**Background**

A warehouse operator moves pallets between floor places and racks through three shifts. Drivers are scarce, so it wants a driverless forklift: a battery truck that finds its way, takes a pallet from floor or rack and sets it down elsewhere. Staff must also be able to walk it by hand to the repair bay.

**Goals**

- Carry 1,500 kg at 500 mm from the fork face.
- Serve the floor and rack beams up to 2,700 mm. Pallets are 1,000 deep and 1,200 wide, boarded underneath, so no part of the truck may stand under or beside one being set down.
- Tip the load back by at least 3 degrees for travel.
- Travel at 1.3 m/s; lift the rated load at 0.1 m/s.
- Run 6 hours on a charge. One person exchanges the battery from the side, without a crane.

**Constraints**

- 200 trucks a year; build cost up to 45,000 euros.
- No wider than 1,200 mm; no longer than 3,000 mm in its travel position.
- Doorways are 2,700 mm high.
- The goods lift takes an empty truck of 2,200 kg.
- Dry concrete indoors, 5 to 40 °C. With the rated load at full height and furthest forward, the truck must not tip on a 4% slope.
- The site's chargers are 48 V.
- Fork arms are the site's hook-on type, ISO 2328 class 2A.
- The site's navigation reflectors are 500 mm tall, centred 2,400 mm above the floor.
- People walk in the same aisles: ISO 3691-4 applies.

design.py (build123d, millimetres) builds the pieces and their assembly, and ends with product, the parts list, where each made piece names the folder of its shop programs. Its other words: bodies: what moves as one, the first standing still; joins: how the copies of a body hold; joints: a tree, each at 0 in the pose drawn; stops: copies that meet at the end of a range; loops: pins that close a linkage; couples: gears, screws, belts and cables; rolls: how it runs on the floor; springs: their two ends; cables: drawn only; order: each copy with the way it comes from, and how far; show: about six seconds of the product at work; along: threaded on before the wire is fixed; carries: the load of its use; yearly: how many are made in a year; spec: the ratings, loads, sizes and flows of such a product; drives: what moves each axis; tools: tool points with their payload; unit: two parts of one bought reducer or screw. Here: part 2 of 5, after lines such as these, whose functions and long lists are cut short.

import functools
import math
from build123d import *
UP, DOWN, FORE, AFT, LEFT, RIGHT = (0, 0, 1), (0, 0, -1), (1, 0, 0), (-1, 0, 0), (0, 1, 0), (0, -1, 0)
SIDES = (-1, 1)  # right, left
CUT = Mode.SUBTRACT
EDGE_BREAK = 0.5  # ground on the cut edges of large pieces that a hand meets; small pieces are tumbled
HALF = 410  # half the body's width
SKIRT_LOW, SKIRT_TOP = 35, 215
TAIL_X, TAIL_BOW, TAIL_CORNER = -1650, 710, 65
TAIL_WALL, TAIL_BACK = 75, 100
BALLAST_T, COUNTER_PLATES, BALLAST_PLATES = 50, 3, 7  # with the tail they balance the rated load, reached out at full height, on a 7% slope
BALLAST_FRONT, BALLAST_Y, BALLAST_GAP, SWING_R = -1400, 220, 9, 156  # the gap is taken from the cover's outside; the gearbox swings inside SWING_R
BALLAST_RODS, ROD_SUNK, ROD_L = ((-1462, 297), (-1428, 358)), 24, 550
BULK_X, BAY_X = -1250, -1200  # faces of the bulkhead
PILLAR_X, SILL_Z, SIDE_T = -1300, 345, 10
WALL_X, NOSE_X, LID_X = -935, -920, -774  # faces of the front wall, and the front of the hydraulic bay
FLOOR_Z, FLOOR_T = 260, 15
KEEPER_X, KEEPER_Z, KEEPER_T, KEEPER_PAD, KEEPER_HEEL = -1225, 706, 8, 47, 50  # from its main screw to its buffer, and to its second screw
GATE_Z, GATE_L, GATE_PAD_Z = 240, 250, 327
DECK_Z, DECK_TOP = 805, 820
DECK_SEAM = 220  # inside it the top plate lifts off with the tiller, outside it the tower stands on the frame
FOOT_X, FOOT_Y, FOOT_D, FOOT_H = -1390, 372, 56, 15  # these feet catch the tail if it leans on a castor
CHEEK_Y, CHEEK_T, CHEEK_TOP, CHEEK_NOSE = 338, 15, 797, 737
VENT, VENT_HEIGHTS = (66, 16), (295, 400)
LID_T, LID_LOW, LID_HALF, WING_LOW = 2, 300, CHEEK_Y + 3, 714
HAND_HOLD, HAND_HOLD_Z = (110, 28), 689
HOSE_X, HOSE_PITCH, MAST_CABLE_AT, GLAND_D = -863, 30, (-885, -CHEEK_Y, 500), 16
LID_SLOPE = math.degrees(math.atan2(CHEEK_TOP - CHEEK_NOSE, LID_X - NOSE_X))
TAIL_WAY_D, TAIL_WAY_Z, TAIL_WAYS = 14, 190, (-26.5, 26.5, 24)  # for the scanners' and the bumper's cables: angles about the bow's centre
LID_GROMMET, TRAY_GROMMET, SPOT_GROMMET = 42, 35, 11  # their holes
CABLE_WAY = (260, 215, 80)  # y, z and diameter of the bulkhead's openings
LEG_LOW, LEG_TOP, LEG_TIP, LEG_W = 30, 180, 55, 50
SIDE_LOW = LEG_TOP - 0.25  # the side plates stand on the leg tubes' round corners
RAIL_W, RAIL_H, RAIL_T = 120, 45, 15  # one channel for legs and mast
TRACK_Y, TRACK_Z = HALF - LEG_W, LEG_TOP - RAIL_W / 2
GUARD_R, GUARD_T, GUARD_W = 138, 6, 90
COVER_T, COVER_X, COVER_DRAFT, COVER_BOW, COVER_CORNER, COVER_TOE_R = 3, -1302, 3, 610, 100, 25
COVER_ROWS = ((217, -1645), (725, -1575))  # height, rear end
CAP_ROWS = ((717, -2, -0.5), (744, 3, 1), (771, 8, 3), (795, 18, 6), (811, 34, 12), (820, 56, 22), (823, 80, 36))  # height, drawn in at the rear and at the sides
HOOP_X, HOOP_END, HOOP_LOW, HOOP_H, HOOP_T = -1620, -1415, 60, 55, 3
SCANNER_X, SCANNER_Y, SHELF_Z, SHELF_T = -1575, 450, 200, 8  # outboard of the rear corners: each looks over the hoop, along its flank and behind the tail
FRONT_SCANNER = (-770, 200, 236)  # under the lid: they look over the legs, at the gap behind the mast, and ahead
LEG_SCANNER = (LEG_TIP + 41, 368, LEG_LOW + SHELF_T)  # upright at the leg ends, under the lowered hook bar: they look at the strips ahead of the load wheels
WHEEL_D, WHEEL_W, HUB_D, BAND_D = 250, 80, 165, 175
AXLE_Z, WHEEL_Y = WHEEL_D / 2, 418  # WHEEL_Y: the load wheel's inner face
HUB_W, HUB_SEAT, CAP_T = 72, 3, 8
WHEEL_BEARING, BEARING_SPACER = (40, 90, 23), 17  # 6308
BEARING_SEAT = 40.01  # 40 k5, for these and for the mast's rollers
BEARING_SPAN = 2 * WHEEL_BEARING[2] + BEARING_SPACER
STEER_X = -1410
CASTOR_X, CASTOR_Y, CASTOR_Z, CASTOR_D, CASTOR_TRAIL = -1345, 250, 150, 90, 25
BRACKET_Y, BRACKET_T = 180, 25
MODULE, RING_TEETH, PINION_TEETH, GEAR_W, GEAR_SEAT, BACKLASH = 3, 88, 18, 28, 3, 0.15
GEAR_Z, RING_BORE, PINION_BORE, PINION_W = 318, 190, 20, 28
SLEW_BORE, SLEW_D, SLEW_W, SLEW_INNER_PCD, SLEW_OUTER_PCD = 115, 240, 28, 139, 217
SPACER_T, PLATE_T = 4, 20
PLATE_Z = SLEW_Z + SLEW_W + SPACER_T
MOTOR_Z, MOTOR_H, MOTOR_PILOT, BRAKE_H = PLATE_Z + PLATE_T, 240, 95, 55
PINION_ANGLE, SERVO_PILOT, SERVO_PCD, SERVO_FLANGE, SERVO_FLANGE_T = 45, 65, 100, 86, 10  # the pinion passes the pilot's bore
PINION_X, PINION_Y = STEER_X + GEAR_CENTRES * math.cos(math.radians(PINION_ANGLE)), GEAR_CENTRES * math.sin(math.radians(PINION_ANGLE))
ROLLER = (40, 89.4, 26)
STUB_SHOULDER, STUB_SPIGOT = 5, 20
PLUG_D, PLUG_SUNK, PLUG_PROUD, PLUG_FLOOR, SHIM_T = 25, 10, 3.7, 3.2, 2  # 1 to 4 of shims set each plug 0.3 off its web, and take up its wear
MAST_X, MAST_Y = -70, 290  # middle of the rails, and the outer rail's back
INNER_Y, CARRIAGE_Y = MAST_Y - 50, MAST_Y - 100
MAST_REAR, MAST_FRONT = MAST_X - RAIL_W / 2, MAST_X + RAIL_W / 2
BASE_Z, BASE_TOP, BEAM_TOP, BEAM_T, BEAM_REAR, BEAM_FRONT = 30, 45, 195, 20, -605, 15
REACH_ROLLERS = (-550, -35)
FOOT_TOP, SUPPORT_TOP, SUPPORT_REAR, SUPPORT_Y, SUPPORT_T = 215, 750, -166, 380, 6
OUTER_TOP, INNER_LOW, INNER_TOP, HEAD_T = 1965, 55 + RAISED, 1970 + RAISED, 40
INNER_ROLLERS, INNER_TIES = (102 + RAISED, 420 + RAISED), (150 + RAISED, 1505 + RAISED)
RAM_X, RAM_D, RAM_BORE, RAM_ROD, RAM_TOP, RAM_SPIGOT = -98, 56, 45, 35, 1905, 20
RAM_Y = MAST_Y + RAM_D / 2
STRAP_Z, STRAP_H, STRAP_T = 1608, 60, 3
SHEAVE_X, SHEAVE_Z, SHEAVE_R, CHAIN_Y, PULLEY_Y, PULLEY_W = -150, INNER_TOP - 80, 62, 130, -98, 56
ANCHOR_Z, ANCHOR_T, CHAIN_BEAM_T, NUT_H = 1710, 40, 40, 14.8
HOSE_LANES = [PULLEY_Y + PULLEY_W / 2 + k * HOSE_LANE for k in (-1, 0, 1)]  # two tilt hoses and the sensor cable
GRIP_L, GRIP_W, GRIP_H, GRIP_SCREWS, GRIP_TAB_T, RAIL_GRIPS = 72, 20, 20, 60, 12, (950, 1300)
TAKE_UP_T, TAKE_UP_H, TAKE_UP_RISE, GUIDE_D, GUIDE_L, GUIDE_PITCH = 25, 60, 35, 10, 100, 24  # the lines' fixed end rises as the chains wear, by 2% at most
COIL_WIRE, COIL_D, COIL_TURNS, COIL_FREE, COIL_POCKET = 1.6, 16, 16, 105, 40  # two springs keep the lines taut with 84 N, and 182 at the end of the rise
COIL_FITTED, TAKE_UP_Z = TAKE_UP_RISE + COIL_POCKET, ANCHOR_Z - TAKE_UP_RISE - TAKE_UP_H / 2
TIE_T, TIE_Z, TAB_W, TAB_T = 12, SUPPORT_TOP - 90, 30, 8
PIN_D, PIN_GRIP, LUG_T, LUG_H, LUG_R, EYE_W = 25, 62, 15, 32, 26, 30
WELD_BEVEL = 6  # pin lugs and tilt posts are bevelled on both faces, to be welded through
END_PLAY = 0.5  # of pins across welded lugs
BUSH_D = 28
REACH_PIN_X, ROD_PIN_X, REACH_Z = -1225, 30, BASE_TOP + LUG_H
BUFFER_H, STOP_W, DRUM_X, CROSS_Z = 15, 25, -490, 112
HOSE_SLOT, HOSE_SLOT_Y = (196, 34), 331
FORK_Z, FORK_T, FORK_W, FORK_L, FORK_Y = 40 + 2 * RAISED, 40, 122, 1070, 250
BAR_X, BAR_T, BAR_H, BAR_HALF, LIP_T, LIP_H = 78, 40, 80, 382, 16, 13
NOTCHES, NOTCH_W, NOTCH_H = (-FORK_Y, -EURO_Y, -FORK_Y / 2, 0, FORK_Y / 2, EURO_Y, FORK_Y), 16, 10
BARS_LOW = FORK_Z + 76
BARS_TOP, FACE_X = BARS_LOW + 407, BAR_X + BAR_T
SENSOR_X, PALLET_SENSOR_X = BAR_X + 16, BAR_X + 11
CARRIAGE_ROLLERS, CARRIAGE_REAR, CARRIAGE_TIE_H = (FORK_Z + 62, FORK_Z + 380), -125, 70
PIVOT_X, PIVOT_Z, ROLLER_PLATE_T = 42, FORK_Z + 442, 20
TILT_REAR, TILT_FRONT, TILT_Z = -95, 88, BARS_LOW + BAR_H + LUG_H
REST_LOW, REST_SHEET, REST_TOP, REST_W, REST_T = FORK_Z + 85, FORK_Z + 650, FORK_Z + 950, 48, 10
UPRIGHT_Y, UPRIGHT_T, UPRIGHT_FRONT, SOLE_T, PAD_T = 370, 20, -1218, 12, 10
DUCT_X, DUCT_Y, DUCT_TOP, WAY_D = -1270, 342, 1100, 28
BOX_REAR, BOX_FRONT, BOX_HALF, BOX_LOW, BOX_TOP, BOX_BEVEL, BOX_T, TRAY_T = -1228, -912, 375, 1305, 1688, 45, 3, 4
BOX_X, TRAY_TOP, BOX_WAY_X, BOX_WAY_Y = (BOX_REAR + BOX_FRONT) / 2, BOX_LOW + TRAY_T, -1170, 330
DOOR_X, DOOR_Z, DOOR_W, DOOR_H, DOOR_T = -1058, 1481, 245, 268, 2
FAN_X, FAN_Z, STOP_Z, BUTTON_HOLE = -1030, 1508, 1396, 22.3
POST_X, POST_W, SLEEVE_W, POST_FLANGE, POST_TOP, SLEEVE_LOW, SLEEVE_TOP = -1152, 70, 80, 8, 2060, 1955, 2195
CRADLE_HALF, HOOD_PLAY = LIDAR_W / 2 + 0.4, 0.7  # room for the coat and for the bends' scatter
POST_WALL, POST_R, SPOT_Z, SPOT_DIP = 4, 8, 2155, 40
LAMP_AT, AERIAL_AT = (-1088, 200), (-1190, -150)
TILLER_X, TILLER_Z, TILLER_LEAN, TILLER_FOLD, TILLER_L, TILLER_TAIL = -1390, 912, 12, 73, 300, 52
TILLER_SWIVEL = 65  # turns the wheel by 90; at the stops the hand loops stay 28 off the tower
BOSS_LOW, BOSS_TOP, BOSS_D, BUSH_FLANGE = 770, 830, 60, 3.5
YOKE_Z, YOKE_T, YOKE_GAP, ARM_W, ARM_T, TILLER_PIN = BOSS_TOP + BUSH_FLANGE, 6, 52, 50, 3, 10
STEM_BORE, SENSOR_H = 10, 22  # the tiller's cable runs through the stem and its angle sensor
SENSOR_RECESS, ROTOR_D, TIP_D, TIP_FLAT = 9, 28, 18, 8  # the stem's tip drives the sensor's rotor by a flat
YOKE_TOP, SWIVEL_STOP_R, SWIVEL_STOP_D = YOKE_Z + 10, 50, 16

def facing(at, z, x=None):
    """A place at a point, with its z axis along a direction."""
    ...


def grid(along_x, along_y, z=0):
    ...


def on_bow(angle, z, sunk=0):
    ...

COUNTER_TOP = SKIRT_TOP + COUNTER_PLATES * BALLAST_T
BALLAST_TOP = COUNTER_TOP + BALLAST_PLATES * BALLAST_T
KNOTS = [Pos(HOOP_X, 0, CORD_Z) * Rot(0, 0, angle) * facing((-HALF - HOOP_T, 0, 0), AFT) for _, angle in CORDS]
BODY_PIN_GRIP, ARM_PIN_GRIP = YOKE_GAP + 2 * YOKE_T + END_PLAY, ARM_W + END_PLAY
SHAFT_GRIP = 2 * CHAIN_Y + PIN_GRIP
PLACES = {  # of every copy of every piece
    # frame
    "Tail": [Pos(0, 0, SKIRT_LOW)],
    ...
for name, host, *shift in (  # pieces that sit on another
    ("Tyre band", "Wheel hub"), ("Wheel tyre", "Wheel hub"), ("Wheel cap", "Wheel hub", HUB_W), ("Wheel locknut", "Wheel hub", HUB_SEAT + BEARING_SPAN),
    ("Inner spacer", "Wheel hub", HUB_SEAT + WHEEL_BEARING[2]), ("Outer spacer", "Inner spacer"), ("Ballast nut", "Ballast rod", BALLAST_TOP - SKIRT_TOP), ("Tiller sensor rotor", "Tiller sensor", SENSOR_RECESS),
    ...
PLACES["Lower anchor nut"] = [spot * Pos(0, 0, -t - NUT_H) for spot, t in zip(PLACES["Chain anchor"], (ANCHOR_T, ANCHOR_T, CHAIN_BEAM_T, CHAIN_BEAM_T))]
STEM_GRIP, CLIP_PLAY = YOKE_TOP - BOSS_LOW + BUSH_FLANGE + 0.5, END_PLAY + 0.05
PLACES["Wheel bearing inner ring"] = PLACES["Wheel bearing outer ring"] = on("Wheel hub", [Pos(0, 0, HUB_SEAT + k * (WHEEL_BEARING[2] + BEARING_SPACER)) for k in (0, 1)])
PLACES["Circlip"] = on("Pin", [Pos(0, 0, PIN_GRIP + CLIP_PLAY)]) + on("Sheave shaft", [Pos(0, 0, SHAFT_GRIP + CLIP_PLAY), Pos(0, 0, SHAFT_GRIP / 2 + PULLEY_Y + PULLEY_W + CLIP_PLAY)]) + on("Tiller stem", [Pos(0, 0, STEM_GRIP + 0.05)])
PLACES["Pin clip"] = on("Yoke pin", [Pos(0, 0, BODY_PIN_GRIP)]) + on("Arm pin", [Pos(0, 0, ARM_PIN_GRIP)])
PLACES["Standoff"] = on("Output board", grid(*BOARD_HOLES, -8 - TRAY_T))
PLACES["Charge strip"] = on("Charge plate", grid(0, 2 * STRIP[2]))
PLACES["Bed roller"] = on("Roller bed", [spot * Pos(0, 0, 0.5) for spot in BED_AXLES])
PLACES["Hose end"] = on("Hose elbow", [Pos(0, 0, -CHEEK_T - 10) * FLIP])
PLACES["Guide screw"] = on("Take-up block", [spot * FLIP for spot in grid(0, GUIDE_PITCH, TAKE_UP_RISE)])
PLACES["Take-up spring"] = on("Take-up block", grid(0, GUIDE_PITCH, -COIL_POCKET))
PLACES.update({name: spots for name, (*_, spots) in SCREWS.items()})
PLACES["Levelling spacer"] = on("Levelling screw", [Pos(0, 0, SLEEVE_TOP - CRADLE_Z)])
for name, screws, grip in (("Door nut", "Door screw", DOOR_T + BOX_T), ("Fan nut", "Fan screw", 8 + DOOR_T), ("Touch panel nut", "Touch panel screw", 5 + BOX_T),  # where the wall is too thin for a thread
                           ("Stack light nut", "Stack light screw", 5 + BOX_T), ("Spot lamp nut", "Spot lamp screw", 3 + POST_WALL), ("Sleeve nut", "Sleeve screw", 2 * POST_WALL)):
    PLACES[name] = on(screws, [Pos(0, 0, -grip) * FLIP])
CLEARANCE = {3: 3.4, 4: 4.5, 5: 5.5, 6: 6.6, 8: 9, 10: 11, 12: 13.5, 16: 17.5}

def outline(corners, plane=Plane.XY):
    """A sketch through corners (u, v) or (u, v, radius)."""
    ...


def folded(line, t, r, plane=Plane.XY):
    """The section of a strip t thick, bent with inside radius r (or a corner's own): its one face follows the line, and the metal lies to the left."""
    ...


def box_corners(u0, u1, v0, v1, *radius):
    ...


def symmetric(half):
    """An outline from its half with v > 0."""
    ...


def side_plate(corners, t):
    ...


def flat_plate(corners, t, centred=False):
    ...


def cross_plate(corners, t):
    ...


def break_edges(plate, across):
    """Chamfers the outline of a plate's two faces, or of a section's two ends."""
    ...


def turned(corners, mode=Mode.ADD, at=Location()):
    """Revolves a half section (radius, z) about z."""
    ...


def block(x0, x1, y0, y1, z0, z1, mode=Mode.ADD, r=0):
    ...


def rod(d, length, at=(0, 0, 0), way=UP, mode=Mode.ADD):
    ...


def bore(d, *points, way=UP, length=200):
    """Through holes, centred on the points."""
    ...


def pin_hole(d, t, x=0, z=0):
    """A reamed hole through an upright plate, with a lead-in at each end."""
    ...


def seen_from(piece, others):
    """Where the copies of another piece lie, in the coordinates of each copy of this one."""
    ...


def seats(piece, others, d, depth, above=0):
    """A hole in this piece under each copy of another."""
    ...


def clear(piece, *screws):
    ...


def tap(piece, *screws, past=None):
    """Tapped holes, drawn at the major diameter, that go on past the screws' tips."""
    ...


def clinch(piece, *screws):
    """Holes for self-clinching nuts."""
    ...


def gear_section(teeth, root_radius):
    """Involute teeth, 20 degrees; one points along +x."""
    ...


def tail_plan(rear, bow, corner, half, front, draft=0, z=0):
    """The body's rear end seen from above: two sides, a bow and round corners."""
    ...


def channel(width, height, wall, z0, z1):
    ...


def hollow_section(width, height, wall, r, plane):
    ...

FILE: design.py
# ---------------------------------------------------------------- frame: one weldment
def make_tail():
    with BuildPart() as tail:
        extrude(tail_plan(TAIL_X, TAIL_BOW, TAIL_CORNER, HALF, BAY_X), amount=SKIRT_TOP - SKIRT_LOW, dir=UP)
        pocket = symmetric([(BAY_X + 20, HALF - TAIL_WALL), (-1435, HALF - TAIL_WALL, 15), (-1450, 152, 30), (TAIL_X + TAIL_BACK, 72, 100)])  # room for the drive wheel and the castors to swing
        extrude(outline(pocket), amount=SKIRT_TOP - SKIRT_LOW, dir=UP, mode=CUT)
        break_edges(tail, Axis.Z)
        for s in SIDES:
            turned([(0, 0), (12.5 + EDGE_BREAK, 0), (12.5, EDGE_BREAK), (12.5, 40), (0, 40)], CUT, facing((-1269, s * HALF, 129 - SKIRT_LOW), (0, -s, 0)))  # for a lifting pin
        with Locations(*[Pos(0, 0, -SKIRT_LOW) * on_bow(angle, TAIL_WAY_Z) for angle in TAIL_WAYS]):
            Cylinder(TAIL_WAY_D / 2, 3.5 * TAIL_BACK, mode=CUT)
        seats("Tail", "Ballast rod", 16, ROD_SUNK + 6)
        for s in SIDES:
            rod(16, 30, (FOOT_X, s * FOOT_Y, 0), mode=CUT)  # M16
        tap("Tail", "Hoop screw", "Bumper switch screw")
    return tail.part


def inside_cover(z):
    """The plan of the ballast whose top is at that height."""
    with BuildSketch() as plan:
        add(tail_plan(cover_rear(z) + BALLAST_GAP, COVER_BOW - BALLAST_GAP, COVER_CORNER - BALLAST_GAP, HALF - 2 * BALLAST_GAP, COVER_X, COVER_DRAFT))
        add(outline(box_corners(BALLAST_FRONT, BULK_X, -HALF, HALF)), mode=CUT)
    return plan.sketch


def make_counterweight():
    with BuildPart() as plate:  # a horseshoe round the gearbox and the drive brackets
        with BuildSketch():
            add(inside_cover(COUNTER_TOP))
            add(outline(box_corners(-1528, BULK_X, -BALLAST_Y + 6, BALLAST_Y - 6, 10)), mode=CUT)
            with Locations((STEER_X, 0)):
                Circle(SWING_R, mode=CUT)
        extrude(amount=BALLAST_T)
        bore(CLEARANCE[16], *[(x, s * y, 0) for x, y in BALLAST_RODS for s in SIDES])
    return plate.part


def make_ballast_plate():
    with BuildPart() as plate:  # stacked in the corners, so that the drive unit lifts out between them
        with BuildSketch():
            add(inside_cover(BALLAST_TOP))
            add(outline(box_corners(TAIL_X, BULK_X, -HALF, BALLAST_Y)), mode=CUT)
        extrude(amount=BALLAST_T / 2, both=True)
        bore(CLEARANCE[16], *[(x, y, 0) for x, y in BALLAST_RODS])
    return plate.part


def make_bulkhead():
    inside, width = HALF - TAIL_WALL, HALF - SIDE_T
    half = [(150, 120, 20), (SKIRT_LOW, 120), (SKIRT_LOW, inside), (SKIRT_TOP, inside), (SKIRT_TOP, width), (DECK_Z, width)]
    with BuildPart() as wall:
        cross_plate([(y, z, *r) for z, y, *r in symmetric(half)], BAY_X - BULK_X)
        break_edges(wall, Axis.X)
        bore(CABLE_WAY[2], *[(0, s * CABLE_WAY[0], CABLE_WAY[1]) for s in SIDES], way=FORE)
        tap("Bulkhead", "Top plate screw", "Controller screw", "Panel screw", "Node screw", "Wire screw", "Battery keeper screw")
    return wall.part


def make_castor_seat():
    with BuildPart() as seat:
        flat_plate(box_corners(-75, BULK_X - CASTOR_X, CASTOR_Y + TAIL_WALL - HALF, CASTOR_Y - BRACKET_Y), 20, centred=True)
        tap("Castor seat", "Castor screw")
    return seat.part


def make_drive_bracket():
    with BuildPart() as bracket:
        side_plate([(BULK_X, CASTOR_Z + 20), (STEER_X, CASTOR_Z + 20), (-1520, 330, 20), (-1520, PLATE_Z), (BULK_X, PLATE_Z)], BRACKET_T)
        tap("Drive bracket", "Drive plate screw")
    return bracket.part


def make_reach_lug():
    low = REACH_Z - 28
    with BuildPart() as lug:
        side_plate([(BULK_X, low, 20), (BAY_X + 2, low, 20), (BAY_X + 2, 115, 10), (-1150, 200, 20), (-1150, FLOOR_Z), (BAY_X, FLOOR_Z), (BAY_X, 150), (BULK_X, 150)], LUG_T)
        pin_hole(PIN_D, LUG_T, REACH_PIN_X, REACH_Z)
    return lug.part


LEG_WALL, LEG_R = 8, 12


def make_leg_tube():
    with BuildPart() as tube:
        extrude(hollow_section(LEG_W, LEG_TOP - LEG_LOW, LEG_WALL, LEG_R, Plane.YZ.offset(BAY_X)), amount=LEG_TIP - BAY_X, dir=FORE)
        break_edges(tube, Axis.X)
        bore(45, (0, 0, AXLE_Z - (LEG_LOW + LEG_TOP) / 2), way=LEFT)
        clear("Leg tube", "Track screw")
        seats("Leg tube", "Cable plug", TAIL_WAY_D, LEG_WALL + 1)  # in the top, which the wheel's load only presses together
    return tube.part


def make_leg_track():
    with BuildPart() as track:
        channel(RAIL_W, RAIL_H, RAIL_T, BAY_X, LEG_TIP)
        tap("Leg track", "Track screw", "Reach stop screw", past=8)
    return track.part


AXLE_COLLAR = WHEEL_Y - TRACK_Y
AXLE_SEAT, AXLE_THREAD = AXLE_COLLAR + HUB_SEAT, AXLE_COLLAR + HUB_SEAT + BEARING_SPAN - 1
AXLE_END, AXLE_M, AXLE_PITCH = AXLE_THREAD + 11.5, 40, 1.5


def make_stub_axle():
    seat, relief = BEARING_SEAT / 2, AXLE_M / 2 - 1.2
    with BuildPart() as axle:  # M40 x 1.5 takes a KM8 locknut
        turned([(0, 0), (21.45, 0), (22.45, 1), (22.45, LEG_W), (29, LEG_W), (29, AXLE_COLLAR - 2), (25.5, AXLE_COLLAR - 2), (25.5, AXLE_SEAT), (seat, AXLE_SEAT),
                (seat, AXLE_THREAD), (relief, AXLE_THREAD), (relief, AXLE_THREAD + 3), (AXLE_M / 2, AXLE_THREAD + 3), (AXLE_M / 2, AXLE_END - 1.2), (relief, AXLE_END), (0, AXLE_END)])
    return axle.part


def make_guard_cheek():
    with BuildPart() as cheek:
        with BuildSketch(Plane.XZ):
            Circle(GUARD_R + GUARD_T)
            with Locations((0, LEG_TOP - AXLE_Z)):
                Rectangle(400, 200, align=(Align.CENTER, Align.MIN), mode=Mode.INTERSECT)
        extrude(amount=5, both=True)
    return cheek.part


GUARD_FROM, GUARD_TO = 25, 185  # degrees from straight ahead


def make_wheel_guard():
    with BuildPart() as guard:
        revolve(Rot(0, -GUARD_FROM, 0) * outline(box_corners(GUARD_R, GUARD_R + GUARD_T, -GUARD_W / 2, GUARD_W / 2)), axis=Axis((0, 0, 0), RIGHT), revolution_arc=GUARD_TO - GUARD_FROM)
    return guard.part


def side_blank(plate, piece, sill):
    side_plate([(PILLAR_X, SKIRT_TOP), (BAY_X, SKIRT_TOP), (BAY_X, SIDE_LOW), (WALL_X, SIDE_LOW), (WALL_X, sill), (BAY_X, sill, 12), (BAY_X, DECK_Z), (PILLAR_X, DECK_Z)], SIDE_T)
    break_edges(plate, Axis.Y)
    clear(piece, "Battery keeper screw")
    tap(piece, "Keeper heel screw")


def make_side_plate():
    with BuildPart() as plate:
        side_blank(plate, "Side plate", SILL_Z)
        tap("Side plate", "Charge plate screw")
        for plugs in ("Charge lead plug", "Cable plug"):
            seats("Side plate", plugs, TAIL_WAY_D, SIDE_T)
    return plate.part


def make_open_side_plate():
    with BuildPart() as plate:
        side_blank(plate, "Open side plate", FLOOR_Z + FLOOR_T)
        tap("Open side plate", "Gate screw")
    return plate.part


def make_battery_keeper():
    with BuildPart() as keeper:
        flat_plate(box_corners(-KEEPER_HEEL - 18, KEEPER_PAD + 16, -20, 20, 8), KEEPER_T)
        clear("Battery keeper", "Battery keeper screw", "Keeper heel screw")
        seats("Battery keeper", "Buffer stud", 6, 16)
    return keeper.part


def make_battery_gate():
    with BuildPart() as gate:
        flat_plate(box_corners(-GATE_L / 2, GATE_L / 2, GATE_Z - SILL_Z, 35, 8), KEEPER_T)
        clear("Battery gate", "Gate screw")
        seats("Battery gate", "Buffer stud", 6, 16)
    return gate.part


def make_battery_floor():
    with BuildPart() as floor:
        flat_plate(box_corners(BAY_X, WALL_X, SIDE_T - HALF, HALF - SIDE_T), FLOOR_T)
        tap("Battery floor", "Saddle screw", "Bed screw", past=8)
    return floor.part


def make_front_wall():
    half = [(FLOOR_Z, CHEEK_Y - CHEEK_T, 15), (LEG_TOP, CHEEK_Y - CHEEK_T), (LEG_TOP, HALF), (DECK_Z, HALF, 6)]
    with BuildPart() as wall:
        cross_plate([(y, z, *r) for z, y, *r in symmetric(half)], NOSE_X - WALL_X)
        break_edges(wall, Axis.X)
        tap("Front wall", "Pump screw", "Valve screw", "Plug screw")
        tap("Front wall", "Panel screw", past=8)
    return wall.part


def cheek_blank(piece):
    side_plate([(NOSE_X, LEG_TOP), (LID_X, LEG_TOP), (LID_X, CHEEK_NOSE, 5), (NOSE_X, CHEEK_TOP)], CHEEK_T)
    with Locations(*[Pos(HOSE_X, 0, z) * Rot(0, LID_SLOPE, 0) for z in VENT_HEIGHTS]):
        add(extrude(outline(box_corners(-VENT[0] / 2, VENT[0] / 2, -VENT[1] / 2, VENT[1] / 2, 7), Plane.XZ), amount=CHEEK_T, both=True, mode=Mode.PRIVATE), mode=CUT)  # the pump motor's air
    tap(piece, "Lid screw")


def make_plain_cheek():
    with BuildPart() as cheek:
        cheek_blank("Plain cheek")
    return cheek.part


def make_hose_cheek():
    with BuildPart() as cheek:
        cheek_blank("Hose cheek")
        seats("Hose cheek", "Hose elbow", 16.5, 30)
        tap("Hose cheek", "Hose clamp screw")
        seats("Hose cheek", "Cable gland", GLAND_D, 30)  # M16 x 1.5
    return cheek.part


def make_cover_tab():
    with BuildPart() as tab:
        side_plate([(1.7, 405), (1.7, 718), (-38, 718, 6), (-38, 450, 10), (-114, 450, 6), (-114, 405, 6)], 6)
        tap("Cover tab", "Cover screw")
    return tab.part


def make_scanner_shelf():
    rear, outer, inner = SCANNER_X - 45, SCANNER_Y + 47, HALF - TAIL_CORNER
    with BuildPart() as shelf:  # welded round the tail's corner; it stands out past the scanner, as its guard
        flat_plate([(rear, inner, 8), (-1480, inner), (-1480, HALF), (SCANNER_X + 52, outer, 20), (rear, outer, 20)], SHELF_T, centred=True)
        extrude(tail_plan(TAIL_X, TAIL_BOW, TAIL_CORNER, HALF, BAY_X), amount=SHELF_T, both=True, mode=CUT)
        clear("Scanner shelf", "Scanner screw")
    return shelf.part


def make_front_shelf():
    x, y, _ = FRONT_SCANNER
    with BuildPart() as shelf:
        flat_plate([(x - 52, y - 42, 8), (x + 42, y - 42, 8), (x + 42, y + 42, 20), (LID_X - 4, CHEEK_Y - CHEEK_T), (x - 52, CHEEK_Y - CHEEK_T)], SHELF_T, centred=True)
        clear("Front shelf", "Scanner screw")
    return shelf.part


def make_leg_shelf():
    half = LEG_SCANNER[0] - LEG_TIP
    with BuildPart() as shelf:  # low enough for the reach carriage's rollers to pass over it
        flat_plate([(-half, -half), (half, -half, 8), (half, half, 8), (-half, half)], SHELF_T, centred=True)
        clear("Leg shelf", "Scanner screw")
    return shelf.part


def make_upright_seat():
    with BuildPart() as seat:
        flat_plate(box_corners(PILLAR_X, BAY_X, DECK_SEAM + 0.5, HALF), DECK_TOP - DECK_Z, centred=True)
        bore(WAY_D, (DUCT_X, DUCT_Y, 0))
        tap("Upright seat", "Upright screw")
    return seat.part


def make_top_plate():
    edge = DECK_SEAM - 0.5
    with BuildPart() as plate:  # off with four screws, it bares the brake and both motors
        flat_plate(symmetric([(-1450, 130, 30), (PILLAR_X, 130, 15), (PILLAR_X, edge), (BAY_X + 35, edge, 10)]), DECK_TOP - DECK_Z)  # its lip holds the battery down
        with BuildSketch(), Locations((TILLER_X, 0)):  # the ends of the slot stop the tiller
            Circle(BOSS_D / 2 + 0.15)
            SlotArc(Edge.make_circle(SWIVEL_STOP_R, start_angle=-TILLER_SWIVEL, end_angle=TILLER_SWIVEL), SWIVEL_STOP_D + 0.5)
        extrude(amount=DECK_TOP - DECK_Z, mode=CUT)
        clear("Top plate", "Top plate screw")
        tap("Top plate", "Cap screw", past=8)
    return plate.part


# ---------------------------------------------------------------- covers and bumper
def cover_rear(z):
    (z0, x0), (z1, x1) = COVER_ROWS
    return x0 + (z - z0) * (x1 - x0) / (z1 - z0)


def cover_body(wall, front, beyond=0):
    """The rear cover's outside (wall 0) or its inside, carried on beyond its upper and lower edge."""
    (z0, _), (z1, _) = COVER_ROWS
    return Solid.make_loft([tail_plan(cover_rear(z) + wall, COVER_BOW - wall, COVER_CORNER - wall, HALF - wall, front, COVER_DRAFT, z).wire() for z in (z0 - beyond, z1 + beyond)], ruled=True)


def make_rear_cover():
    with BuildPart() as cover:
        add(cover_body(0, COVER_X))
        add(cover_body(COVER_T, COVER_X + 10, 5), mode=CUT)
        with BuildSketch(Plane.XZ), Locations((COVER_X - COVER_TOE_R, COVER_ROWS[0][0] + COVER_TOE_R)):  # rounds the lower front corners
            Rectangle(2 * COVER_TOE_R, 2 * COVER_TOE_R, align=(Align.MIN, Align.MAX))
            Circle(COVER_TOE_R, mode=CUT)
        extrude(amount=HALF + 1, both=True, mode=CUT)
        seats("Rear cover", "Cover screw", CLEARANCE[6], 10, 2)
    return cover.part


def cap_body(wall=0):
    """The cap's outside, or its inside, which is carried on in front with draft."""
    sinks, shifts = (0.1, 0.1, 0.2, 0.4, 0.8, 0.95, 1), (1, 1, 1, 0.92, 0.65, 0.35, 0.1)  # how the wall's thickness is shared between height and plan
    return Solid.make_loft([tail_plan(COVER_ROWS[1][1] + rear + wall * shift, COVER_BOW - wall * shift, COVER_CORNER - side - wall * shift, HALF - side - wall * shift,
                                      COVER_X + wall * (DECK_TOP + 120 - z) / 30, COVER_DRAFT, z - wall * sink).wire() for (z, rear, side), sink, shift in zip(CAP_ROWS, sinks, shifts)])


CAP_LOW, CAP_SLOT = 727, 130


def make_rear_cap():
    with BuildPart() as cap:
        add(cap_body())
        split(bisect_by=Plane.XY.offset(CAP_LOW))
        add(cap_body(COVER_T), mode=CUT)
        with BuildSketch(Plane.XY.offset(DECK_TOP - 10)), Locations((TILLER_X + 100, 0)):
            SlotCenterToCenter(200, CAP_SLOT)  # it slides on past the tiller
        extrude(amount=20, mode=CUT)
        seats("Rear cap", "Cap washer", CLEARANCE[6], 10, 2)
    return cap.part


LID_REAR, LID_BEND = (NOSE_X + 1, CHEEK_TOP - math.tan(math.radians(LID_SLOPE))), 3
LID_FOLD = ([LID_REAR, (LID_X, CHEEK_NOSE), (LID_X, LID_LOW)], LID_T, LID_BEND, Plane.XZ)


def lid_notch(grow=0, back=100):
    """Round at its front end, and straight for that far to the rear."""
    r = LID_GROMMET / 2 + grow
    with BuildSketch() as notch:
        Circle(r)
        Rectangle(back, 2 * r, align=(Align.MAX, Align.CENTER))
    return notch.sketch


def make_front_lid():
    with BuildPart() as lid:
        extrude(folded(*LID_FOLD), amount=LID_HALF, both=True)
        with BuildSketch(Plane.YZ.offset(LID_X)), Locations((0, HAND_HOLD_Z)):
            SlotOverall(*HAND_HOLD)
        extrude(amount=LID_T, mode=CUT)
        skins = lid.faces().sort_by(SortBy.AREA)[-4:]  # front and slope, outside and inside
        chamfer([edge for skin in skins for edge in skin.edges() if not (edge.length > LID_HALF and abs(edge.center().Z - CHEEK_NOSE) < 2 * LID_BEND)], EDGE_BREAK)
        extrude(PLACES["Lid grommet"][0] * lid_notch(), amount=5, both=True, mode=CUT)  # the lid draws off forward, and leaves the leads where they are
        with Locations(PLACES["Stop button body"][2]):
            Cylinder(BUTTON_HOLE / 2, 10, mode=CUT)
        clear("Front lid", "Lid screw")
    return lid.part


def make_lid_wing():
    with BuildPart() as wing:  # laps over the cheek
        side_plate([LID_REAR, (LID_REAR[0], WING_LOW, 3), (LID_X, WING_LOW), (LID_X, CHEEK_NOSE, LID_BEND)], LID_T)
    return wing.part


def make_hoop():
    with BuildPart() as hoop:
        with BuildSketch():
            for half, mode in ((HALF + HOOP_T, Mode.ADD), (HALF, CUT)):
                with BuildLine():
                    Polyline((0, half), (HOOP_END - HOOP_X, half), (HOOP_END - HOOP_X, -half), (0, -half))
                    ThreePointArc((0, -half), (-half, 0), (0, half))
                make_face(mode=mode)
        extrude(amount=HOOP_H)
        clear("Hoop", "Hoop screw")
        with Locations(*[Pos(-HOOP_X, 0, -HOOP_LOW) * knot for knot in KNOTS]):  # the cords are knotted here
            Cylinder(1.5, 20, mode=CUT)
    return hoop.part


def make_hoop_clamp():
    with BuildPart() as clamp:
        flat_plate(box_corners(-52, 52, -33, 33, 3), 4)
        clear("Hoop clamp", "Hoop screw")
    return clamp.part


# ---------------------------------------------------------------- load wheels and drive unit
def make_wheel_hub():
    r, seat = HUB_D / 2 + 0.045, WHEEL_BEARING[1] / 2 - 0.005  # the tyre and both bearings are pressed
    with BuildPart() as hub:
        turned([(40, 0), (r, 0), (r, HUB_W - 1), (r - 1, HUB_W), (seat + 1, HUB_W), (seat, HUB_W - 1), (seat, HUB_SEAT), (40, HUB_SEAT)])
        tap("Wheel hub", "Wheel cap screw")
    return hub.part


def make_inner_spacer():
    with BuildPart() as spacer:  # the locknut clamps it between the inner rings
        turned(box_corners(WHEEL_BEARING[0] / 2 + 0.1, 25, 0, BEARING_SPACER))
    return spacer.part


def make_outer_spacer():
    with BuildPart() as spacer:  # the cap clamps it between the outer rings
        turned(box_corners(40, WHEEL_BEARING[1] / 2 - 0.1, 0, BEARING_SPACER))
    return spacer.part


CAP_SPIGOT, CAP_RECESS, CAP_HOLLOW = HUB_W - HUB_SEAT - BEARING_SPAN, 80, 5.5


def make_wheel_cap():
    r, spigot = HUB_D / 2 - 0.5, WHEEL_BEARING[1] / 2 - 0.05
    with BuildPart() as cap:  # its spigot holds the bearings' outer rings
        turned([(0, CAP_HOLLOW), (CAP_RECESS / 2, CAP_HOLLOW), (CAP_RECESS / 2, -CAP_SPIGOT), (spigot - 0.5, -CAP_SPIGOT), (spigot, 0.5 - CAP_SPIGOT), (spigot, 0), (r, 0), (r, CAP_T - 1), (r - 1, CAP_T), (0, CAP_T)])
        clear("Wheel cap", "Wheel cap screw")
    return cap.part


PINION_SPOT = (PINION_X - STEER_X, PINION_Y)


def make_drive_plate():
    with BuildPart() as plate:
        flat_plate(box_corners(-125, BULK_X - STEER_X - 3, -212, 212, 10), PLATE_T)
        bore(MOTOR_PILOT, (0, 0, 0))
        bore(SERVO_PILOT, (*PINION_SPOT, 0))
        with Locations(*seen_from("Drive plate", "Slewing inner screw")):
            CounterSinkHole(CLEARANCE[8] / 2, 9, counter_sink_angle=90)
        clear("Drive plate", "Drive plate screw")
        tap("Drive plate", "Motor screw")
        tap("Drive plate", "Gearmotor screw", past=8)
    return plate.part


SPACER_SPIGOT, SPACER_BORE, GEAR_SEAT_D = 8, 40, SLEW_D + 0.06


def make_slewing_spacer():
    ring, plate, top = SLEW_BORE / 2 - 0.04, MOTOR_PILOT / 2 - 0.04, SPACER_T + SPACER_SPIGOT
    with BuildPart() as spacer:  # centres the bearing under the motor, and keeps the turning ring off the plate
        turned([(SPACER_BORE / 2, -SPACER_SPIGOT), (ring - 0.5, -SPACER_SPIGOT), (ring, 0.5 - SPACER_SPIGOT), (ring, 0), (82, 0), (82, SPACER_T), (plate, SPACER_T), (plate, top - 0.5), (plate - 0.5, top), (SPACER_BORE / 2, top)])
        clear("Slewing spacer", "Slewing inner screw")
    return spacer.part

def make_ring_gear():
    with BuildPart() as gear:
        extrude(gear_section(RING_TEETH, 0.6), amount=GEAR_W, dir=UP)
        bore(RING_BORE, (0, 0, 0))
        rod(GEAR_SEAT_D, GEAR_SEAT, (0, 0, GEAR_W), DOWN, CUT)  # centres it on the slewing bearing
        clear("Ring gear", "Slewing outer screw")
    return gear.part


KEY_W, KEY_TOP = 6, PINION_BORE / 2 + 2.8  # DIN 6885


def make_steering_pinion():
    with BuildPart() as pinion:
        extrude(gear_section(PINION_TEETH, 1.4), amount=PINION_W, dir=UP)
        bore(PINION_BORE, (0, 0, 0))
        block(0, KEY_TOP, -KEY_W / 2, KEY_W / 2, 0, PINION_W, CUT)
    return pinion.part


# ---------------------------------------------------------------- reach carriage with the outer mast: one weldment
def make_base_plate():
    with BuildPart() as plate:
        flat_plate(symmetric([(-160, MAST_Y), (BEAM_FRONT, MAST_Y), (BEAM_FRONT, 110, 20), (62, 60, 15)]), BASE_TOP - BASE_Z)
        break_edges(plate, Axis.Z)
        tap("Base plate", "Height encoder screw", past=8)
    return plate.part


def make_side_beam():
    with BuildPart() as beam:
        side_plate([(BEAM_REAR, 70, 10), (-200, 70, 40), (-165, BASE_Z), (BEAM_FRONT, BASE_Z, 6), (BEAM_FRONT, BEAM_TOP, 6), (-230, BEAM_TOP, 40), (-270, 170, 40), (BEAM_REAR, 170, 10)], BEAM_T)
        break_edges(beam, Axis.Y)
        bore(STUB_SPIGOT, *[(x, 0, TRACK_Z) for x in REACH_ROLLERS], way=LEFT)
        seats("Side beam", "Buffer stud", 6, 16)
    return beam.part


def make_cross_member():
    with BuildPart() as member:
        flat_plate(box_corners(-60, 60, -MAST_Y, MAST_Y), 20)
        break_edges(member, Axis.Z)
        tap("Cross member", "Reach encoder screw", past=10)
    return member.part


def make_outer_rail():
    with BuildPart() as rail:
        channel(RAIL_W, RAIL_H, RAIL_T, 0, OUTER_TOP - BASE_TOP)
        tap("Outer rail", "Strap screw")
    return rail.part


def make_foot_plate():
    with BuildPart() as foot:
        flat_plate([(SUPPORT_REAR - 8, MAST_Y), (MAST_FRONT + 8, MAST_Y), (MAST_FRONT + 8, SUPPORT_Y + 8, 12), (SUPPORT_REAR - 8, SUPPORT_Y + 8, 12)], FOOT_TOP - BEAM_TOP, centred=True)
        bore(RAM_SPIGOT, (RAM_X, RAM_Y, 0))  # locates the cylinder
    return foot.part


PORT_WINDOW = (323, 287, 46, 110)  # middle, width and height: a spanner reaches both of the cylinder's ports
SUPPORT_FOLD = ([(MAST_FRONT, MAST_Y), (MAST_FRONT, SUPPORT_Y), (SUPPORT_REAR, SUPPORT_Y), (SUPPORT_REAR, MAST_Y)], SUPPORT_T, 8, Plane.XY)


def support_blank(support, piece, up):
    """up: 1 if the piece stands on its lower end, -1 if it is turned over."""
    y, z, width, height = PORT_WINDOW
    extrude(folded(*SUPPORT_FOLD), amount=(SUPPORT_TOP - FOOT_TOP) / 2, both=True)
    break_edges(support, Axis.Z)
    middle = up * (z - (FOOT_TOP + SUPPORT_TOP) / 2)
    extrude(outline(box_corners(y - width / 2, y + width / 2, middle - height / 2, middle + height / 2, 12), Plane.YZ.offset(SUPPORT_REAR)), amount=SUPPORT_T, dir=FORE, mode=CUT)
    clear(piece, "Cylinder foot screw")


def make_mast_support():
    with BuildPart() as support:
        support_blank(support, "Mast support", -1)
        with BuildSketch(Plane.YZ.offset(SUPPORT_REAR)), Locations((HOSE_SLOT_Y, 0)):
            SlotOverall(*HOSE_SLOT, rotation=90)  # the hoses go in here
        extrude(amount=SUPPORT_T, mode=CUT)
    return support.part


def make_plain_mast_support():
    with BuildPart() as support:
        support_blank(support, "Plain mast support", 1)
    return support.part


def make_lower_tie():
    with BuildPart() as tie:
        cross_plate(box_corners(-335, 335, -70, 70, 8), TIE_T)
        break_edges(tie, Axis.X)
    return tie.part


def make_splitter_tab():
    with BuildPart() as tab:
        flat_plate(box_corners(-60, 60, -TAB_W / 2, TAB_W / 2, 3), TAB_T)
        tap("Splitter tab", "Splitter screw")
    return tab.part


def make_tie_cheek():
    with BuildPart() as cheek:
        side_plate([(MAST_REAR, 1590), (MAST_REAR, 1945), (-212, 1945, 10), (-212, 1708, 10), (-194, 1690, 10), (-194, 1590, 10)], 15)
        break_edges(cheek, Axis.Y)
        bore(18, (-181, 0, 1888), way=LEFT)  # for the crane's shackle
        tap("Tie cheek", "Strap screw")
    return cheek.part


HOSE_WAY, HOSE_WAY_R, HOSE_WAY_X = (56, 30), 12, SHEAVE_X - SHEAVE_R - 5  # passes a hose's nut, 25.4 over its corners, beside the other lines


def make_anchor_bar():
    with BuildPart() as bar:
        flat_plate(symmetric([(-248, 170, 20), (-208, MAST_Y - 15), (-168, MAST_Y - 15)]), ANCHOR_T)
        break_edges(bar, Axis.Z)
        seats("Anchor bar", "Chain anchor", CLEARANCE[16], ANCHOR_T + 5)
        with BuildSketch(), Locations((HOSE_WAY_X, HOSE_LANES[1])):
            RectangleRounded(*HOSE_WAY[::-1], HOSE_WAY_R)
        extrude(amount=ANCHOR_T, mode=CUT)
        seats("Anchor bar", "Guide screw", 8, 18)  # M8
    return bar.part


def make_grip_tab():
    with BuildPart() as tab:  # holds the lines along the rail, 30 clear of the inner mast's ties
        flat_plate(box_corners(-GRIP_L / 2 - 2, GRIP_L / 2 + 2, -15, 15, 3), GRIP_TAB_T)
        tap("Grip tab", "Hose grip screw")
    return tab.part


def make_take_up_block():
    with BuildPart() as slider:  # carries the grip under the pulley, and slides on two shoulder screws
        block(-TAKE_UP_T / 2, TAKE_UP_T / 2, -GRIP_L / 2 - 2, GRIP_L / 2 + 2, -TAKE_UP_H, 0)
        with Locations(*grid(0, GUIDE_PITCH)):
            CounterBoreHole(GUIDE_D / 2 + 0.1, COIL_D / 2 + 0.5, COIL_POCKET)
        tap("Take-up block", "Hose grip screw")
    return slider.part


def make_take_up_spring():
    with BuildPart() as spring:
        turned(box_corners(COIL_D / 2 - COIL_WIRE, COIL_D / 2, 0, COIL_FITTED))
    return spring.part


def make_pin_lug():
    with BuildPart() as lug:
        with BuildSketch(Plane.XZ):
            Circle(LUG_R)
            Rectangle(2 * LUG_R, LUG_H, align=(Align.CENTER, Align.MAX))
        extrude(amount=LUG_T / 2, both=True)
        chamfer(lug.faces().sort_by(Axis.Z)[0].edges().filter_by(Axis.X), WELD_BEVEL)
        pin_hole(PIN_D, LUG_T)
    return lug.part


STUB_END = STUB_SHOULDER + ROLLER[2]


def make_roller_stub():
    seat, spigot = BEARING_SEAT / 2, STUB_SPIGOT / 2 - 0.05
    with BuildPart() as stub:  # its spigot fills an inner rail's web, and is welded and dressed flush where the carriage's plugs slide
        turned([(0, -RAIL_T), (spigot - 0.5, -RAIL_T), (spigot, 0.5 - RAIL_T), (spigot, 0), (27, 0), (27, STUB_SHOULDER), (seat, STUB_SHOULDER), (seat, STUB_END - 1), (seat - 1, STUB_END),
                (PLUG_D / 2, STUB_END), (PLUG_D / 2, STUB_END - PLUG_SUNK), (0, STUB_END - PLUG_SUNK)])
        rod(5, 14, (0, 0, STUB_END - PLUG_SUNK), DOWN, CUT)  # M5
    return stub.part


PLUG_L, PLUG_POCKET, PLUG_HEAD, PLUG_HEAD_T = PLUG_SUNK + PLUG_PROUD - SHIM_T, 9.5, 48, 2.7


def make_thrust_plug():
    r, hole, pocket, head, under = PLUG_D / 2 - 0.04, CLEARANCE[5] / 2, PLUG_POCKET / 2, PLUG_HEAD / 2, PLUG_L - PLUG_HEAD_T
    with BuildPart() as plug:  # its head slides on the channel's web, and keeps the roller on its seat; the screw lies 3.5 under its face
        turned([(hole, 0), (r - 0.6, 0), (r, 0.6), (r, under), (head, under), (head, PLUG_L - 0.5), (head - 0.5, PLUG_L), (pocket, PLUG_L), (pocket, PLUG_FLOOR), (hole, PLUG_FLOOR)])
    return plug.part


def make_reach_stop():
    with BuildPart() as stop:
        block(-STOP_W / 2, STOP_W / 2, -38, 38, 0, 50)
        clear("Reach stop", "Reach stop screw")
    return stop.part


RAM_R, STRAP_HALF, STRAP_BEND = RAM_D / 2, 66, 4


def make_cylinder_strap():
    with BuildPart() as strap:
        with BuildSketch():
            with Locations((0, RAM_R)):
                Circle(RAM_R + STRAP_T)
                Circle(RAM_R, mode=CUT)
                Rectangle(2 * STRAP_HALF, RAM_D, align=(Align.CENTER, Align.MAX), mode=CUT)
            add(folded([(-STRAP_HALF, 0), (-RAM_R, 0), (-RAM_R, RAM_R)], STRAP_T, STRAP_BEND))
            add(folded([(RAM_R, RAM_R), (RAM_R, 0), (STRAP_HALF, 0)], STRAP_T, STRAP_BEND))
        extrude(amount=STRAP_H / 2, both=True)
        clear("Cylinder strap", "Strap screw")
    return strap.part


# ---------------------------------------------------------------- inner mast
def make_inner_rail():
    with BuildPart() as rail:
        channel(RAIL_W, RAIL_H, RAIL_T, 0, INNER_TOP - INNER_LOW)
        bore(STUB_SPIGOT, *[(0, 0, z - INNER_LOW) for z in INNER_ROLLERS], way=LEFT)
    return rail.part


def make_top_beam():
    with BuildPart() as beam:
        flat_plate(symmetric([(-184, 260, 20), (RAM_X - 30, RAM_Y + 32, 15), (RAM_X + 30, RAM_Y + 32, 15), (MAST_FRONT, 260, 20)]), HEAD_T)
        break_edges(beam, Axis.Z)
        clear("Top beam", "Rod bolt")
    return beam.part


def make_inner_tie():
    with BuildPart() as tie:
        block(-15, 15, -INNER_Y, INNER_Y, -30, 30)
    return tie.part


def make_sheave_lug():
    top = INNER_TOP - SHEAVE_Z
    with BuildPart() as lug:
        side_plate([(-30, -30, 26), (18, -30, 20), (80, top), (-30, top)], LUG_T)
        pin_hole(PIN_D, LUG_T)
    return lug.part


def headed_pin(d, grip, head, groove, width, more_grooves=()):
    """A pin with a head behind z = 0, a relief under it, and a groove for its clip at the end of the grip."""
    r, end = d / 2 - 0.03, grip + width + 3
    notches = [corner for z in (*more_grooves, grip) for corner in ((r, z), (groove / 2, z), (groove / 2, z + width), (r, z + width))]
    turned([(0, -4), (head / 2, -4), (head / 2, 0), (r - 0.3, 0), (r - 0.3, width), (r, width), *notches, (r, end - 1), (r - 1, end), (0, end)])


CLIP_GROOVE, CLIP_SLOT = 23.9, 1.3  # DIN 471, 25 x 1.2


def make_pin():
    with BuildPart() as pin:
        headed_pin(PIN_D, PIN_GRIP + END_PLAY, 32, CLIP_GROOVE, CLIP_SLOT)
    return pin.part


def make_sheave_shaft():
    with BuildPart() as shaft:
        headed_pin(PIN_D, SHAFT_GRIP + END_PLAY, 32, CLIP_GROOVE, CLIP_SLOT, [SHAFT_GRIP / 2 + PULLEY_Y + PULLEY_W + END_PLAY])
    return shaft.part


PULLEY_R, LINES = SHEAVE_R + 13, (12, 12, 7)  # the flanges run 5 under the top beam, which keeps the lines in their grooves


def make_hose_pulley():
    lanes = [(y - PULLEY_Y, d / 2 + 0.5, SHEAVE_R - d / 2) for y, d in zip(HOSE_LANES, LINES)]
    grooves = [corner for z, half, root in lanes for corner in ((PULLEY_R, z - half), (root, z - half), (root, z + half), (PULLEY_R, z + half))]
    with BuildPart() as pulley:
        turned([(PIN_D / 2 + 0.05, 0), (PULLEY_R, 0), *grooves, (PULLEY_R, PULLEY_W), (PIN_D / 2 + 0.05, PULLEY_W)])
    return pulley.part


# ---------------------------------------------------------------- fork carriage
def make_roller_plate():
    with BuildPart() as plate:
        side_plate([(CARRIAGE_REAR, 25, 15), (20, 25, 20), (55, 100, 20), (55, 380, 30), (72, 412, 20), (72, 475, 25), (5, 475, 20), (5, 422, 10), (CARRIAGE_REAR, 422, 15)], ROLLER_PLATE_T)
        break_edges(plate, Axis.Y)
        bore(STUB_SPIGOT, *[(MAST_X, 0, z - FORK_Z) for z in CARRIAGE_ROLLERS], way=LEFT)
        pin_hole(BUSH_D, ROLLER_PLATE_T, PIVOT_X, PIVOT_Z - FORK_Z)
    return plate.part


BEAM_EDGE, BEAM_STEP_X, BEAM_STEP_HALF, BEAM_STEP, BEAM_STEP_R = -15, TILT_REAR + LUG_R, 40, 14, 12  # the step clears the tilt cylinder


def make_chain_beam():
    half = CARRIAGE_Y - ROLLER_PLATE_T
    with BuildPart() as beam:  # takes the tilt cylinder's thrust of 38 kN, and both chains
        flat_plate(box_corners(CARRIAGE_REAR, BEAM_EDGE, -half, half), CHAIN_BEAM_T)
        block(BEAM_STEP_X, BEAM_EDGE + 20, -BEAM_STEP_HALF, BEAM_STEP_HALF, CHAIN_BEAM_T - BEAM_STEP, CHAIN_BEAM_T, CUT, r=BEAM_STEP_R)
        seats("Chain beam", "Chain anchor", CLEARANCE[16], CHAIN_BEAM_T + 5)
        tap("Chain beam", "Wire screw")
    return beam.part


def make_hose_bracket():
    face, right, left, plate = SHEAVE_X + SHEAVE_R + GRIP_H / 2, HOSE_LANES[1] - GRIP_L / 2 - 2, HOSE_LANES[1] + GRIP_L / 2 + 2, ROLLER_PLATE_T - CARRIAGE_Y
    with BuildPart() as bracket:  # reaches round the chain, and carries the grip that takes the lines' pull off their fittings
        flat_plate([(face + 18, plate), (face + 45, plate), (face + 45, left, 20), (face, left), (face, right), (face + 18, right, 8)], GRIP_W, centred=True)
        tap("Hose bracket", "Hose grip screw")
    return bracket.part


def make_carriage_tie():
    half = CARRIAGE_Y - ROLLER_PLATE_T
    with BuildPart() as tie:
        cross_plate(box_corners(-half, half, -CARRIAGE_TIE_H / 2, CARRIAGE_TIE_H / 2), 20)
    return tie.part


def make_pivot_lug():
    with BuildPart() as lug:
        side_plate([(-28, -28, 24), (BAR_X - PIVOT_X, -38), (BAR_X - PIVOT_X, 26), (-28, 26, 24)], ROLLER_PLATE_T)
        pin_hole(PIN_D, ROLLER_PLATE_T)
    return lug.part


def make_hook_bar():
    with BuildPart() as bar:  # ISO 2328 class II: a rebate leaves the lip, 16 x 13, with notches for the forks' latches
        block(LIP_T - BAR_T, LIP_T, -BAR_HALF, BAR_HALF, -BAR_H, 0)
        block(LIP_T - BAR_T, 0, -BAR_HALF, BAR_HALF, -LIP_H, 0, CUT)
        with Locations(*[(0, y, 0) for y in NOTCHES]):
            Box(2 * BAR_T, NOTCH_W, 2 * NOTCH_H, mode=CUT)
        tap("Hook bar", "Pallet sensor screw", "Tilt sensor screw", "Splitter screw")
    return bar.part


END_POST_L = BARS_TOP - BARS_LOW - 2 * BAR_H


def make_end_post():
    with BuildPart() as post:
        Box(BAR_T, 20, END_POST_L)
        tap("End post", "Backrest bolt", "Backrest screw")
    return post.part


SENSOR_WAY_Z = 1557
POST_LAP = 55  # the tilt posts reach behind both hook bars
POST_SEATS = [[(BAR_X - TILT_FRONT, z + s * POST_LAP), (BAR_X - TILT_FRONT, z), (FACE_X - TILT_FRONT, z)] for s, z in zip(SIDES, (-LUG_H, END_POST_L - LUG_H))]
TILT_POST = [(-LUG_R, POST_SEATS[0][0][1]), *POST_SEATS[0], *POST_SEATS[1][::-1], (-LUG_R, POST_SEATS[1][0][1])]


def make_tilt_post():
    with BuildPart() as post:  # shares the tilt cylinder's thrust between both hook bars
        side_plate(TILT_POST, LUG_T)
        middles = [Vector((x0 + x1) / 2, s * LUG_T / 2, (z0 + z1) / 2) for seat in POST_SEATS for (x0, z0), (x1, z1) in zip(seat, seat[1:]) for s in SIDES]
        chamfer([post.edges().sort_by_distance(middle)[0] for middle in middles], WELD_BEVEL)
        pin_hole(PIN_D, LUG_T)
        bore(18, (SENSOR_X - TILT_FRONT, 0, SENSOR_WAY_Z - TILT_Z), way=LEFT)  # for the sensors' cables
    return post.part


def make_backrest_post():
    with BuildPart() as post:
        block(-REST_W / 2, REST_W / 2, -REST_T / 2, REST_T / 2, 0, REST_TOP - REST_LOW)
        clear("Backrest post", "Backrest bolt")
        with Locations(*[spot for spot in seen_from("Backrest post", "Backrest screw") if abs(spot.position.Y) < REST_T]):
            CounterSinkHole(CLEARANCE[10] / 2, 11.25, counter_sink_angle=90)
    return post.part


def make_backrest_rail():
    with BuildPart() as rail:
        Box(REST_W, 2 * BAR_HALF, REST_T)
    return rail.part


def make_backrest_sheet():
    half = (REST_TOP - REST_SHEET) / 2 - REST_T
    with BuildPart() as sheet:
        cross_plate(box_corners(-BAR_HALF, BAR_HALF, -half, half), 4)
    return sheet.part


# ---------------------------------------------------------------- tiller
def make_tiller_boss():
    length = BOSS_TOP - BOSS_LOW
    with BuildPart() as boss:  # 32 H7 for the bushes
        turned([(16, 0), (BOSS_D / 2, 0), (BOSS_D / 2, length - 1), (BOSS_D / 2 - 1, length), (16.5, length), (16, length - 0.5)])
        tap("Tiller boss", "Tiller sensor screw")
    return boss.part


STEM_END = STEM_GRIP + CLIP_SLOT + 3
TIP_END = STEM_END + SENSOR_H - SENSOR_RECESS


def make_tiller_stem():
    r = PIN_D / 2 - 0.03
    with BuildPart() as stem:
        turned([(STEM_BORE / 2, 0), (r, 0), (r, STEM_GRIP), (CLIP_GROOVE / 2, STEM_GRIP), (CLIP_GROOVE / 2, STEM_GRIP + CLIP_SLOT), (r, STEM_GRIP + CLIP_SLOT), (r, STEM_END - 1), (r - 1, STEM_END),
                (TIP_D / 2 - 0.03, STEM_END), (TIP_D / 2 - 0.03, TIP_END - 0.5), (TIP_D / 2 - 0.53, TIP_END), (STEM_BORE / 2, TIP_END)])
        block(-TIP_D, TIP_D, TIP_FLAT, TIP_D, STEM_END + 0.5, TIP_END, CUT)
    return stem.part


YOKE_REAR, YOKE_FRONT = -42, 68


def make_yoke_floor():
    half = YOKE_GAP / 2 + YOKE_T + 6
    with BuildPart() as floor:
        flat_plate(box_corners(YOKE_REAR - 4, YOKE_FRONT + 4, -half, half, 8), YOKE_TOP - YOKE_Z)
        bore(PIN_D, (0, 0, 0))
        bore(SWIVEL_STOP_D, (SWIVEL_STOP_R, 0, 0))
    return floor.part


def make_yoke_cheek():
    with BuildPart() as cheek:
        side_plate([(YOKE_REAR, 0), (YOKE_FRONT, 0), (YOKE_FRONT, 115, 24), (YOKE_REAR, 115, 45)], YOKE_T)
        seats("Yoke cheek", "Yoke pin", TILLER_PIN, 1, 80)
    return cheek.part


def make_tiller_arm():
    with BuildPart() as arm:  # a channel, open to the rear, with the gas spring inside
        channel(ARM_W, ARM_W, ARM_T, -TILLER_TAIL, TILLER_L)
        bore(TILLER_PIN, (0, ARM_W / 2, 0), way=FORE)
        seats("Tiller arm", "Arm pin", TILLER_PIN, 1, 60)
        clear("Tiller arm", "Tiller head screw")
    return arm.part


def make_yoke_pin():
    with BuildPart() as pin:  # grooved for DIN 6799 8
        headed_pin(TILLER_PIN, BODY_PIN_GRIP, 15, 8, 1.05)
    return pin.part


def make_arm_pin():
    with BuildPart() as pin:
        headed_pin(TILLER_PIN, ARM_PIN_GRIP, 15, 8, 1.05)
    return pin.part


# ---------------------------------------------------------------- tower
def make_upright():
    low, top = DECK_TOP + SOLE_T, BOX_LOW - PAD_T
    with BuildPart() as upright:
        side_plate([(PILLAR_X, low), (UPRIGHT_FRONT, low), (UPRIGHT_FRONT, 1135, 110), (-942, 1250, 45), (-938, top), (-1203, top), (-1225, 1225, 120), (PILLAR_X, 1130, 100)], UPRIGHT_T)
        break_edges(upright, Axis.Y)
    return upright.part


def make_upright_sole():
    with BuildPart() as sole:
        flat_plate(box_corners(PILLAR_X, BAY_X - 2, 280, HALF, 6), SOLE_T, centred=True)
        bore(WAY_D, (DUCT_X, DUCT_Y, 0))
        clear("Upright sole", "Upright screw")
    return sole.part


def make_upright_pad():
    with BuildPart() as pad:
        flat_plate(box_corners(-1203, -938, 300, UPRIGHT_Y + UPRIGHT_T / 2, 5), PAD_T, centred=True)
        bore(TRAY_GROMMET + 3, (BOX_WAY_X, BOX_WAY_Y, 0))
        tap("Upright pad", "Tray screw")
    return pad.part


DUCT = (50, 35, 3)


def make_cable_duct():
    with BuildPart() as duct:
        channel(*DUCT, 0, DUCT_TOP - DECK_TOP - SOLE_T)
    return duct.part


BOX_INSIDE, TRAY_HALF = (BOX_FRONT - BOX_REAR) / 2 - BOX_T, BOX_HALF - BOX_T - HOOD_PLAY
TRAY_FOLD = ([(-TRAY_HALF, 40), (-TRAY_HALF, 0), (TRAY_HALF, 0), (TRAY_HALF, 40)], TRAY_T, 4, Plane.YZ)


def make_box_tray():
    with BuildPart() as tray:
        extrude(folded(*TRAY_FOLD), amount=BOX_INSIDE - 1, both=True)
        break_edges(tray, Axis.X)
        seats("Box tray", "Tray grommet", TRAY_GROMMET, TRAY_T)
        clear("Box tray", "Tray screw")
        tap("Box tray", "Hood screw", "Computer screw", "DIN rail screw")
        seats("Box tray", "Standoff", 4.2, 1, 10)
    return tray.part


BOX_SECTION = [(BOX_HALF, BOX_LOW + 1), (BOX_HALF, BOX_TOP - BOX_BEVEL), (BOX_HALF - BOX_BEVEL, BOX_TOP), (BOX_BEVEL - BOX_HALF, BOX_TOP), (-BOX_HALF, BOX_TOP - BOX_BEVEL), (-BOX_HALF, BOX_LOW + 1)]
HOOD_BEND = 6
HOOD_FOLD = (BOX_SECTION, BOX_T, HOOD_BEND, Plane.YZ)


def make_box_hood():
    with BuildPart() as hood:
        extrude(folded(*HOOD_FOLD), amount=BOX_INSIDE, both=True)
        with BuildSketch(Plane.XZ), Locations((DOOR_X - BOX_X, DOOR_Z)):
            RectangleRounded(DOOR_W - 36, DOOR_H - 36, 8)
        extrude(amount=BOX_HALF, both=True, mode=CUT)
        bore(30, (POST_X - BOX_X, 0, BOX_TOP), length=20)
        bore(12.5, *[(x - BOX_X, y, BOX_TOP) for x, y in (LAMP_AT, AERIAL_AT)], length=20)
        clear("Box hood", "Hood screw", "Post screw")
        clinch("Box hood", "Door screw", "Stack light screw")
    return hood.part


def box_end(panel):
    cross_plate([BOX_SECTION[0], *[(y, z, HOOD_BEND + BOX_T) for y, z in BOX_SECTION[1:-1]], BOX_SECTION[-1]], BOX_T)
    break_edges(panel, Axis.X)


def make_box_front():
    with BuildPart() as front:
        box_end(front)
    return front.part


def make_box_back():
    with BuildPart() as back:
        box_end(back)
        with Locations(*seen_from("Box back", "Touch panel")):
            Box(192, 138, 10, mode=CUT)
        for switch in ("Key switch", "Reset button"):
            seats("Box back", switch, BUTTON_HOLE, 10)
        clinch("Box back", "Touch panel screw")
    return back.part


def make_roof_beam():
    with BuildPart() as beam:
        flat_plate(box_corners(-BOX_INSIDE, BOX_INSIDE, -75, 75), 8)
        bore(30, (POST_X - BOX_X, 0, 0))
        tap("Roof beam", "Post screw")
    return beam.part


def make_box_door():
    with BuildPart() as door:
        side_plate(box_corners(-DOOR_W / 2, DOOR_W / 2, -DOOR_H / 2, DOOR_H / 2, 8), DOOR_T)
        with Locations((FAN_X - DOOR_X, 0, FAN_Z - DOOR_Z)):
            Box(92, 10, 92, mode=CUT)
        bore(BUTTON_HOLE, (FAN_X - DOOR_X, 0, STOP_Z - DOOR_Z), way=LEFT)
        clear("Box door", "Door screw")
        clinch("Box door", "Fan screw")
    return door.part


def make_post_flange():
    with BuildPart() as flange:
        flat_plate(box_corners(-66, 66, -66, 66, 10), POST_FLANGE)
        bore(30, (0, 0, 0))
        clear("Post flange", "Post screw")
    return flange.part


def make_post():
    with BuildPart() as post:
        extrude(hollow_section(POST_W, POST_W, POST_WALL, POST_R, Plane.XY), amount=POST_TOP - BOX_TOP - POST_FLANGE, dir=UP)
        clear("Post", "Sleeve screw")
    return post.part
